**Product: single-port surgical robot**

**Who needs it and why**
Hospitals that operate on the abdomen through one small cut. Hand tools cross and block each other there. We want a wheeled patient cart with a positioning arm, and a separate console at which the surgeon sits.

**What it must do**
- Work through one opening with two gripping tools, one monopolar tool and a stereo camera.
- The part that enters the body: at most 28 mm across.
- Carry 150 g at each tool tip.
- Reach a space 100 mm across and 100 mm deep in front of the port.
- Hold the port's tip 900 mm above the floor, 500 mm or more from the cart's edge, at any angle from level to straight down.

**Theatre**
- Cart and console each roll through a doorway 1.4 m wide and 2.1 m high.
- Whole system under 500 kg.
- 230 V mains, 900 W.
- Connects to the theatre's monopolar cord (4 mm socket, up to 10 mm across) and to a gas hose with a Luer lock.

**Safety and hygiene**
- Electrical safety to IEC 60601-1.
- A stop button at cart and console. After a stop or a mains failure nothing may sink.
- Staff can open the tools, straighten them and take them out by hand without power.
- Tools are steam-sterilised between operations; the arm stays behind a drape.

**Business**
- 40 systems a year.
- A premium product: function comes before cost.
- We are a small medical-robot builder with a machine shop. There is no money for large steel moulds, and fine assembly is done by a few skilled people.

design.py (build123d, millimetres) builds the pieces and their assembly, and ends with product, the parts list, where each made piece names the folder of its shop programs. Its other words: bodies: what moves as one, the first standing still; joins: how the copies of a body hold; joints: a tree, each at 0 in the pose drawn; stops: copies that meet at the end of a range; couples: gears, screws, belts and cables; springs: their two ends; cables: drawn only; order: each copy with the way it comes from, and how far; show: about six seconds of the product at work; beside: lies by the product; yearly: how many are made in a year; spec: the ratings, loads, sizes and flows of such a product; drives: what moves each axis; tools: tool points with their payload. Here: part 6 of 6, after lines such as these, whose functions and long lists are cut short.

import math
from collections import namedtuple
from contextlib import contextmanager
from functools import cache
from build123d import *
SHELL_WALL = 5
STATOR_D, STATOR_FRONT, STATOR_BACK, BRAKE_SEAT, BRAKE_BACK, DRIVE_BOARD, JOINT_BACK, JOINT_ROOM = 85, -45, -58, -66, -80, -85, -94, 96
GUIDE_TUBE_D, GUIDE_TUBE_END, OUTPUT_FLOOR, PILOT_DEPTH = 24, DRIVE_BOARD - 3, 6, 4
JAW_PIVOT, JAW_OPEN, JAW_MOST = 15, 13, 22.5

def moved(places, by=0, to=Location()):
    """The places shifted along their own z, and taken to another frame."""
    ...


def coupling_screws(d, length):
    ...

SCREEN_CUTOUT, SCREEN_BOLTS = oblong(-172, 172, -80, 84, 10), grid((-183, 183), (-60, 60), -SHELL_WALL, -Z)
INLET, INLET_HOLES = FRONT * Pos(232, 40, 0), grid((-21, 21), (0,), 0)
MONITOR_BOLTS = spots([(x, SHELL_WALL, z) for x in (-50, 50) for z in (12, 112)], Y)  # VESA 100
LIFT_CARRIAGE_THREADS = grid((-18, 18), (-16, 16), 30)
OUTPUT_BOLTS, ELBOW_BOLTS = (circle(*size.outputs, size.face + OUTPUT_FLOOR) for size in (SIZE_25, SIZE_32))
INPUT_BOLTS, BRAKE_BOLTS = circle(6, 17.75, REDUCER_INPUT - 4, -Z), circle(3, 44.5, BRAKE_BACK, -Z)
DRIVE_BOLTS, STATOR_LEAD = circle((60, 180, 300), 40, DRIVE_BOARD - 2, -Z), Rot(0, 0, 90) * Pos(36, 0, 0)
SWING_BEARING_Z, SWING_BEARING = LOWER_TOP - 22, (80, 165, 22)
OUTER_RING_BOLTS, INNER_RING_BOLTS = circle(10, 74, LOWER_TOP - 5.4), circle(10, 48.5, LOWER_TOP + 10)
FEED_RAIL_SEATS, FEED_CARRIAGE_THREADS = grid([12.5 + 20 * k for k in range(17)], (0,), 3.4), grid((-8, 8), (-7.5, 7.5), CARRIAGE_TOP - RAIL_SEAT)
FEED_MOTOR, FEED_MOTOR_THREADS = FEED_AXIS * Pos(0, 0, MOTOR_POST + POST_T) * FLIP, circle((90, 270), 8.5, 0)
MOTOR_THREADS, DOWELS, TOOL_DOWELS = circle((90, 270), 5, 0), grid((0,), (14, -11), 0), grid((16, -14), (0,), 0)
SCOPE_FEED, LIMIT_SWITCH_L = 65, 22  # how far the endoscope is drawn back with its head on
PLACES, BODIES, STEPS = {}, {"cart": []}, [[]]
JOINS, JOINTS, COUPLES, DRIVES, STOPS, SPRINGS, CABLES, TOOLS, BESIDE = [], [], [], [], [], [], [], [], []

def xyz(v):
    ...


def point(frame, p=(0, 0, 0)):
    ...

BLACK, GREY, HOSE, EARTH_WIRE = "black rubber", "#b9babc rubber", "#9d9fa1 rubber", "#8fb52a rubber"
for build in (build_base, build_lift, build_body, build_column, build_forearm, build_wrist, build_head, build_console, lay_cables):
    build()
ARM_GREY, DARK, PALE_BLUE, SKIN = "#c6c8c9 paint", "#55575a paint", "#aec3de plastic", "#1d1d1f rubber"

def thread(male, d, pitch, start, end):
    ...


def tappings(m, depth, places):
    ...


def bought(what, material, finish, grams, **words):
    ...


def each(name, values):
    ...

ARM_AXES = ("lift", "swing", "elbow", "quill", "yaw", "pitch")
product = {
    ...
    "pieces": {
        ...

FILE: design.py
        "Limit switch": bought("inductive proximity switch M4 x 22, 1.5 mm, 10 to 30 V", "stainless steel", "stainless steel", 2, threads=[thread(True, 4, 0.7, LIMIT_SWITCH_L, 0)]),
        "Index sensor": bought("inductive proximity switch 3 x 12, 1 mm, 10 to 30 V, open collector", "stainless steel", "stainless steel", 0.5),
        "Home magnet": {"bought": "MAGNET 4x2"},
        "Encoder magnet": bought("encoder magnet 6 x 2.5, magnetised across", "steel", "chrome", 0.5),
        "Pitch encoder": bought("absolute on-axis encoder board 30 mm, 5 V", "FR4", "green plastic", 3),
        "Output encoder ring": bought("magnetic encoder ring 28 x 24, absolute", "steel", "blackened steel", 3.5),
        "Floor lock": bought("linear actuator 24 V with floor pad, 1500 N, 35 stroke, self-locking, with hand release and CAN", "aluminium", "#8d9094 paint", 750),
        "Floor lock foot": bought("linear actuator 24 V with floor pad, 1500 N, 35 stroke, self-locking, with hand release and CAN", "steel", "zinc steel", 380),
        "Lift key": bought("round-ended key 3 x 3 x 10 to DIN 6885", "steel C45", "steel", 0.66),
        "Quill key": bought("round-ended key 2 x 2 x 8 to DIN 6885", "steel C45", "steel", 0.24),
        "Hose clip": bought("snap clip for a 20 mm hose", "PA6", "#9d9fa1 plastic", 3),
        "Hose gland": bought("gland for a hose of 12 to 18 mm, 14 mm spigot", "aluminium", "#9d9fa1 aluminium", 10),
        "Elbow gland": bought("elbow gland for a 12 mm hose, 14 mm spigot", "aluminium", "#9d9fa1 aluminium", 14),
        "Large washer M8": bought("large or penny washer ISO7093 M8, 24 x 2, zinc steel", "steel", "zinc steel", 6.23),
        "Wheel cap": bought("hole plug 25", "LDPE", "white plastic", 2),
        "Battery": bought("lithium iron phosphate backup battery unit 48 V 5 Ah, 100 A peak, with charger, fuse, protection and thermistor", "aluminium", "#8d9094 paint", 3200),
        "Lift drive": bought("servo drive 48 V 15 A, 35 A peak, with brake output", "aluminium", "#8d9094 paint", 1300),
        "Safety relay": bought("two-channel safety relay with contactors 48 V 100 A and a brake release output", "aluminium", "#8d9094 paint", 900),
        "Computer": bought("fanless control computer 24 V 60 W with CAN and video", "aluminium", "#8d9094 paint", 2400),
        "Converter 24 V": bought("medical DC converter 48 V to 24 V 25 A", "aluminium", "#8d9094 paint", 1100),
        "Supply 48 V": bought("medical power supply 230 V to 48 V 12.5 A", "aluminium", "#8d9094 paint", 2000),
        "Handle grip": bought("handle grip tape, 3 thick", "rubber", "#a9abad rubber", 70),
        "Touchscreen": bought("panel touchscreen 15.6 inch 24 V 15 W", "ABS", "#3a3b3d plastic", 1700, threads=tappings(4, 6, moved(SCREEN_BOLTS, -SHELL_WALL))),
        "Touchscreen glass": bought("panel touchscreen 15.6 inch 24 V 15 W", "glass", "#e9edf1 plastic", 160),
        "Link socket": bought("round panel socket 22 mm, keyed, for data, video and two stop loops", "PA6", "black plastic", 25, threads=[thread(True, 22, 1.5, 0, -12)]),
        "Stop button": bought("emergency stop button 22 mm, two break contacts", "PC", "#c0281e plastic", 45, threads=[thread(True, 22, 1.5, 0, -12)]),
        "Main switch": bought("rocker switch 24 x 34 for a 22 mm hole, 250 V 6 A", "PA6", "black plastic", 12, threads=[thread(True, 22, 1.5, 0, -12)]),
        "Dark button": bought("push button 16 mm 24 V, black", "PC", "black plastic", 10, threads=[thread(True, 16, 1.5, 0, -12)]),
        "Pale button": bought("push button 16 mm 24 V, white", "PC", "#e3e5e7 plastic", 10, threads=[thread(True, 16, 1.5, 0, -12)]),
        "Mains inlet": bought("mains inlet plate with locking socket, switch, fuse and filter 250 V 6 A", "PA6", "black plastic", 80, threads=[{**thread(True, 22, 1.5, 0, 0), "from": xyz(p.position), "to": xyz(point(p, (0, 0, -12)))} for p in INLET_HOLES]),
        "Hose sleeve": bought("hose sleeve 20 mm", "rubber EPDM", HOSE, 7),
        "Boom connector": bought("round bulkhead connector M23 with plug, keyed, 4 contacts 30 A and 8 signal contacts", "aluminium", "#9d9fa1 aluminium", 70),
        "Head connector": bought("round bulkhead connector 21 mm, keyed, 4 contacts 14 A and 8 signal contacts", "aluminium", "#9d9fa1 aluminium", 22),
        "Pedal": bought("foot switch 24 V", "aluminium", "#a9abad paint", 380),
        "Pedal pad": bought("foot switch 24 V", "ABS", "#333436 plastic", 70),
        "Monitor": bought("stereo monitor 26 inch 24 V 50 W", "ABS", "#4a4b4d plastic", 4800, threads=tappings(4, 8, moved(MONITOR_BOLTS, -SHELL_WALL))),
        "Monitor glass": bought("stereo monitor 26 inch 24 V 50 W", "glass", "#dfe1e3 plastic", 800),
        "Master": bought("parallel-link haptic device, six axes and grip, 24 V", "aluminium", "#3f4042 paint", 3000),
        "Lift rail": bought("profile rail 20 x 720", "steel", "steel", 1580),
        "Lift carriage": bought("ball carriage for profile rail 20", "steel", "steel", 320, threads=tappings(5, 6, LIFT_CARRIAGE_THREADS)),
        "Lift nut": bought("ball screw 20 x 5, 480 long, end with keyway", "steel", "steel", 360),
        "Lift screw": bought("ball screw 20 x 5, 480 long, end with keyway", "steel", "steel", 1180),
        "Lift coupling": bought("fail-safe jaw coupling 32 x 38, 14 to 10, with keyways", "aluminium", "aluminium", 65, threads=tappings(5, 9, coupling_screws(32, 38))),
        "Lift motor": bought("servo motor 60 flange 48 V 400 W 1.27 Nm with brake and encoder", "aluminium", "black paint", 1600),
        "Lift motor shaft": bought("servo motor 60 flange 48 V 400 W 1.27 Nm with brake and encoder", "steel", "steel", 55),
        "Buffer": bought("rubber buffer 20 x 25, M5", "rubber NR", BLACK, 14, threads=[thread(True, 5, 0.8, 0, -8)]),
        "Reducer 100 case": bought("high-torque strain wave reducer size 25, 87 Nm, hollow shaft, 100:1, with crossed roller output bearing", "steel", "steel", 1428),
        "Reducer 100 output": bought("high-torque strain wave reducer size 25, 87 Nm, hollow shaft, 100:1, with crossed roller output bearing", "steel", "steel", 420, threads=tappings(4, 8, moved(OUTPUT_BOLTS, -OUTPUT_FLOOR))),
        "Reducer 100 wave generator": bought("high-torque strain wave reducer size 25, 87 Nm, hollow shaft, 100:1, with crossed roller output bearing", "steel", "steel", 200, threads=tappings(3, 8, moved(INPUT_BOLTS, -4))),
        "Reducer 160 case": bought("high-torque strain wave reducer size 25, 87 Nm, hollow shaft, 160:1, with crossed roller output bearing", "steel", "steel", 1428),
        "Reducer 160 output": bought("high-torque strain wave reducer size 25, 87 Nm, hollow shaft, 160:1, with crossed roller output bearing", "steel", "steel", 420, threads=tappings(4, 8, moved(OUTPUT_BOLTS, -OUTPUT_FLOOR))),
        "Reducer 160 wave generator": bought("high-torque strain wave reducer size 25, 87 Nm, hollow shaft, 160:1, with crossed roller output bearing", "steel", "steel", 200, threads=tappings(3, 8, moved(INPUT_BOLTS, -4))),
        "Elbow reducer case": bought("strain wave reducer size 32, 137 Nm, hollow shaft, 100:1, with crossed roller output bearing", "steel", "steel", 2950),
        "Elbow reducer output": bought("strain wave reducer size 32, 137 Nm, hollow shaft, 100:1, with crossed roller output bearing", "steel", "steel", 1100, threads=tappings(5, 11, moved(ELBOW_BOLTS, -OUTPUT_FLOOR))),
        "Elbow reducer wave generator": bought("strain wave reducer size 32, 137 Nm, hollow shaft, 100:1, with crossed roller output bearing", "steel", "steel", 350),
        "Joint motor stator": bought("frameless motor 85 x 13 48 V 1.4 Nm", "steel", "copper", 290),
        "Joint motor rotor": bought("frameless motor 85 x 13 48 V 1.4 Nm", "steel", "steel", 95),
        "Brake": bought("spring-applied hollow brake 95 x 14, 24 V, 2 Nm", "steel", "blackened steel", 380, threads=tappings(3, 7, moved(DRIVE_BOLTS, DRIVE_BOARD - 2 - BRAKE_BACK))),
        "Brake disc": bought("spring-applied hollow brake 95 x 14, 24 V, 2 Nm", "steel", "steel", 60),
        "Encoder ring": bought("magnetic encoder ring 58 x 48, absolute", "steel", "blackened steel", 12),
        "Joint servo drive": bought("ring servo drive 48 V 10 A with two encoder heads, brake output and CAN", "FR4", "green plastic", 55),
        "Swing bearing outer ring": bought("crossed roller bearing 80 x 165 x 22, bolted, sealed", "steel", "steel", 1500),
        "Swing bearing inner ring": bought("crossed roller bearing 80 x 165 x 22, bolted, sealed", "steel", "steel", 1110, threads=tappings(5, SWING_BEARING[2], moved(INNER_RING_BOLTS, -10))),
        "Quill nut": bought("ball screw 10 x 2, 270 long, end with keyway", "steel", "steel", 70),
        "Quill screw": bought("ball screw 10 x 2, 270 long, end with keyway", "steel", "steel", 170),
        "Quill coupling": bought("fail-safe jaw coupling 19 x 22, 8 to 8, with keyways", "aluminium", "aluminium", 13, threads=tappings(3, 5.5, coupling_screws(19, 22))),
        "Quill motor": bought("flat servo motor 60 flange 48 V 150 W 0.44 Nm with brake and encoder", "aluminium", "black paint", 750),
        "Quill motor shaft": bought("flat servo motor 60 flange 48 V 150 W 0.44 Nm with brake and encoder", "steel", "steel", 13),
        "Feed rail": bought("miniature profile rail 9 x 345 with long carriage", "steel", "steel", 125),
        "Feed carriage": bought("miniature profile rail 9 x 345 with long carriage", "steel", "steel", 26, threads=tappings(3, 4, FEED_CARRIAGE_THREADS)),
        "Feed nut": bought("ball screw 8 x 2, 300 long", "steel", "steel", 24),
        "Feed screw": bought("ball screw 8 x 2, 300 long", "steel", "steel", 115),
        "Feed coupling": bought("beam coupling 12 x 16, 5 to 4", "aluminium", "aluminium", 4, threads=tappings(3, 3.5, coupling_screws(12, 16))),

        "Gear motor 22": bought("gear motor 22 mm 24 V 6 W, 5.4:1, with encoder and spring brake with hand release", "steel", "#3a3b3d paint", 110, threads=tappings(2, 3, FEED_MOTOR_THREADS)),
        "Gear motor 22 shaft": bought("gear motor 22 mm 24 V 6 W, 5.4:1, with encoder and spring brake with hand release", "steel", "steel", 2.3),
        "Gear motor 16": bought("gear motor 16 mm 24 V 4.5 W, 84:1, with encoder", "steel", "steel", 58, threads=tappings(2, 3, MOTOR_THREADS)),
        "Gear motor 16 shaft": bought("gear motor 16 mm 24 V 4.5 W, 84:1, with encoder", "steel", "steel", 1.1),
        "Fast gear motor 16": bought("gear motor 16 mm 24 V 4.5 W, 29:1, with encoder", "steel", "steel", 58, threads=tappings(2, 3, MOTOR_THREADS)),
        "Fast gear motor 16 shaft": bought("gear motor 16 mm 24 V 4.5 W, 29:1, with encoder", "steel", "steel", 1.1),
        "Bearing 708 outer ring": bought("angular contact ball bearing 708, 8 x 22 x 7", "steel", "steel", 7),
        "Bearing 708 inner ring": bought("angular contact ball bearing 708, 8 x 22 x 7", "steel", "steel", 5),
        "Bearing 3201 outer ring": bought("double row angular contact bearing 3201", "steel", "steel", 34),
        "Bearing 3201 inner ring": bought("double row angular contact bearing 3201", "steel", "steel", 22),
        "Bearing 76x89 outer ring": bought("thin-section ball bearing 76.2 x 88.9 x 6.35", "steel", "steel", 34),
        "Bearing 76x89 inner ring": bought("thin-section ball bearing 76.2 x 88.9 x 6.35", "steel", "steel", 30),
        "Bearing 6802 outer ring": {"bought": "BEARING 6802"},
        "Bearing 6802 inner ring": {"bought": "BEARING 6802"},
        "Bearing 686 outer ring": {"bought": "BEARING 686"},
        "Bearing 686 inner ring": {"bought": "BEARING 686"},
        "Bearing 684 outer ring": bought("stainless ball bearing S684, 4 x 9 x 4, for the autoclave", "stainless steel", "stainless steel", 0.6),
        "Bearing 684 inner ring": bought("stainless ball bearing S684, 4 x 9 x 4, for the autoclave", "stainless steel", "stainless steel", 0.4),
        "Short board spacer": bought("spacer 5 x 3.2 x 6", "PA6", "white plastic", 0.1),
        "Long board spacer": bought("spacer 5 x 3.2 x 29", "aluminium", "aluminium", 0.9),
        "Inner sleeve": bought("silicone tube 9 x 0.8", "silicone", "white rubber", 0.4, flexible=True),
        "Outer sleeve": bought("silicone tube 28 x 0.8", "silicone", "white rubber", 2.3, flexible=True),
        "Stem end": bought("flexible torque tube 8 x 6.2, notched stainless in a jacket", "TPU", "#1d1d1f plastic", 5),
        "Glide ring": bought("slit PTFE guide band 8 x 12", "PTFE", "black plastic", 0.35, flexible=True),
        "Ferrule": bought("crimp ferrule 0.82 x 0.51 x 3", "stainless steel", "stainless steel", 0.008),
        "First skin": bought("fluororubber torque tube 8 x 7, reinforced with stainless braid 144 x 0.075", "rubber FKM", SKIN, 1.5, flexible=True),
        "Second skin": bought("fluororubber torque tube 8 x 7, reinforced with stainless braid 144 x 0.075", "rubber FKM", SKIN, 2, flexible=True),
        "Scope inner sleeve": bought("silicone tube 9 x 0.8", "silicone", "white rubber", 0.4, flexible=True),
        "Scope outer sleeve": bought("silicone tube 28 x 0.8", "silicone", "white rubber", 2.3, flexible=True),
        "Scope stem end": bought("flexible torque tube 10 x 6.2, notched stainless in a jacket", "TPU", "#1d1d1f plastic", 9),
        "Scope glide ring": bought("slit PTFE guide band 10 x 12", "PTFE", "black plastic", 0.35, flexible=True),
        "Scope first skin": bought("fluororubber torque tube 10 x 7, reinforced with stainless braid 144 x 0.075", "rubber FKM", SKIN, 2.7, flexible=True),
        "Scope second skin": bought("fluororubber torque tube 10 x 7, reinforced with stainless braid 144 x 0.075", "rubber FKM", SKIN, 3, flexible=True),
        "Camera": bought("camera module 4 x 7, 1280 x 720 at 60 frames a second, 3.3 V 0.1 W", "glass", "black plastic", 0.25),
        "Light": bought("diffusing window 3.2 x 2.4 for a fibre bundle", "glass", "white plastic", 0.03),
        "Light source": bought("sealed white LED light source 9 x 16 for a 1.2 mm fibre bundle, 3 V 1 W", "aluminium", "aluminium", 2.5),
        "Thermistor": bought("NTC bead thermistor 1 x 1.5, 10 kohm", "glass", "black plastic", 0.003),
        "Panel nut M16": bought("panel nut M16 x 1.5", "PA6", "black plastic", 1, threads=[thread(False, 16, 1.5, 0, 4)]),
        "Panel nut M22": bought("panel nut M22 x 1.5", "PA6", "black plastic", 1, threads=[thread(False, 22, 1.5, 0, 4)]),
        "Washer M4": {"bought": "ISO7089 M4"},
        "Washer M8": {"bought": "ISO7089 M8"},
        "Insert M4x5": {"bought": "INSERT M4x5"},
        "Insert M8x12": {"bought": "INSERT M8x12"},
        "Tie rod": {"bought": "ROD M10x410"},
        "Instrument tie rod": {"bought": "ROD M4x150"},
        "Nut M4": {"bought": "ISO4032 M4"},
        "Nut M10": {"bought": "ISO4032 M10"},
        **{name: {"bought": f"{standard} {name.split()[-1]}"} for kind, standard in (("Screw", "ISO4762"), ("Flat screw", "ISO10642"), ("Set screw", "ISO4026"), ("Dowel", "ISO2338")) for name in PLACES if name.startswith(kind + " ")},
    },
    # "glue" on a bearing, gear or shaft is retaining compound, and screws in moving parts have threadlocker. Heat-set inserts are melted in; "press" is the nearest word
    "bodies": BODIES, "joins": JOINS, "joints": JOINTS, "stops": STOPS, "couples": COUPLES, "springs": SPRINGS, "drives": DRIVES, "tools": TOOLS,
    # Rails, drivers and the stop circuit are listed at lay_cables.
    "cables": CABLES,
    "order": STEPS[0],
    "beside": BESIDE,
    "show": [
        {"move": dict(zip(ARM_AXES, (210, -22, 30, 110, 25, -30))), "seconds": 1.5},
        {"move": dict.fromkeys(ARM_AXES, 0), "seconds": 1.5},
        {"move": {**each("feed {}", (-4, -10, 6, -22)), **each("roll {}", (10, 20, -20, -20)), **each("grip {}", (None, 9, None, 9))}, "seconds": 1},
        {"move": {**each("segment {}.1 bend", (6, 8, 8, 8)), **each("segment {}.2 bend", (-8, -10, -10, -10)), **each("grip {}", (None, -JAW_OPEN, None, -JAW_OPEN))}, "seconds": 1},
        {"move": {**each("segment {}.1 across", (5, 6, -6, -6)), **each("segment {}.2 across", (-5, -8, 8, 8)), **each("feed {}", (0, -5, 0, -5)), **each("roll {}", (0, 0, 0, 0))}, "seconds": 1},
    ],
    "spec": {"grams": 460000, "volts": 230, "watts": 900},
}
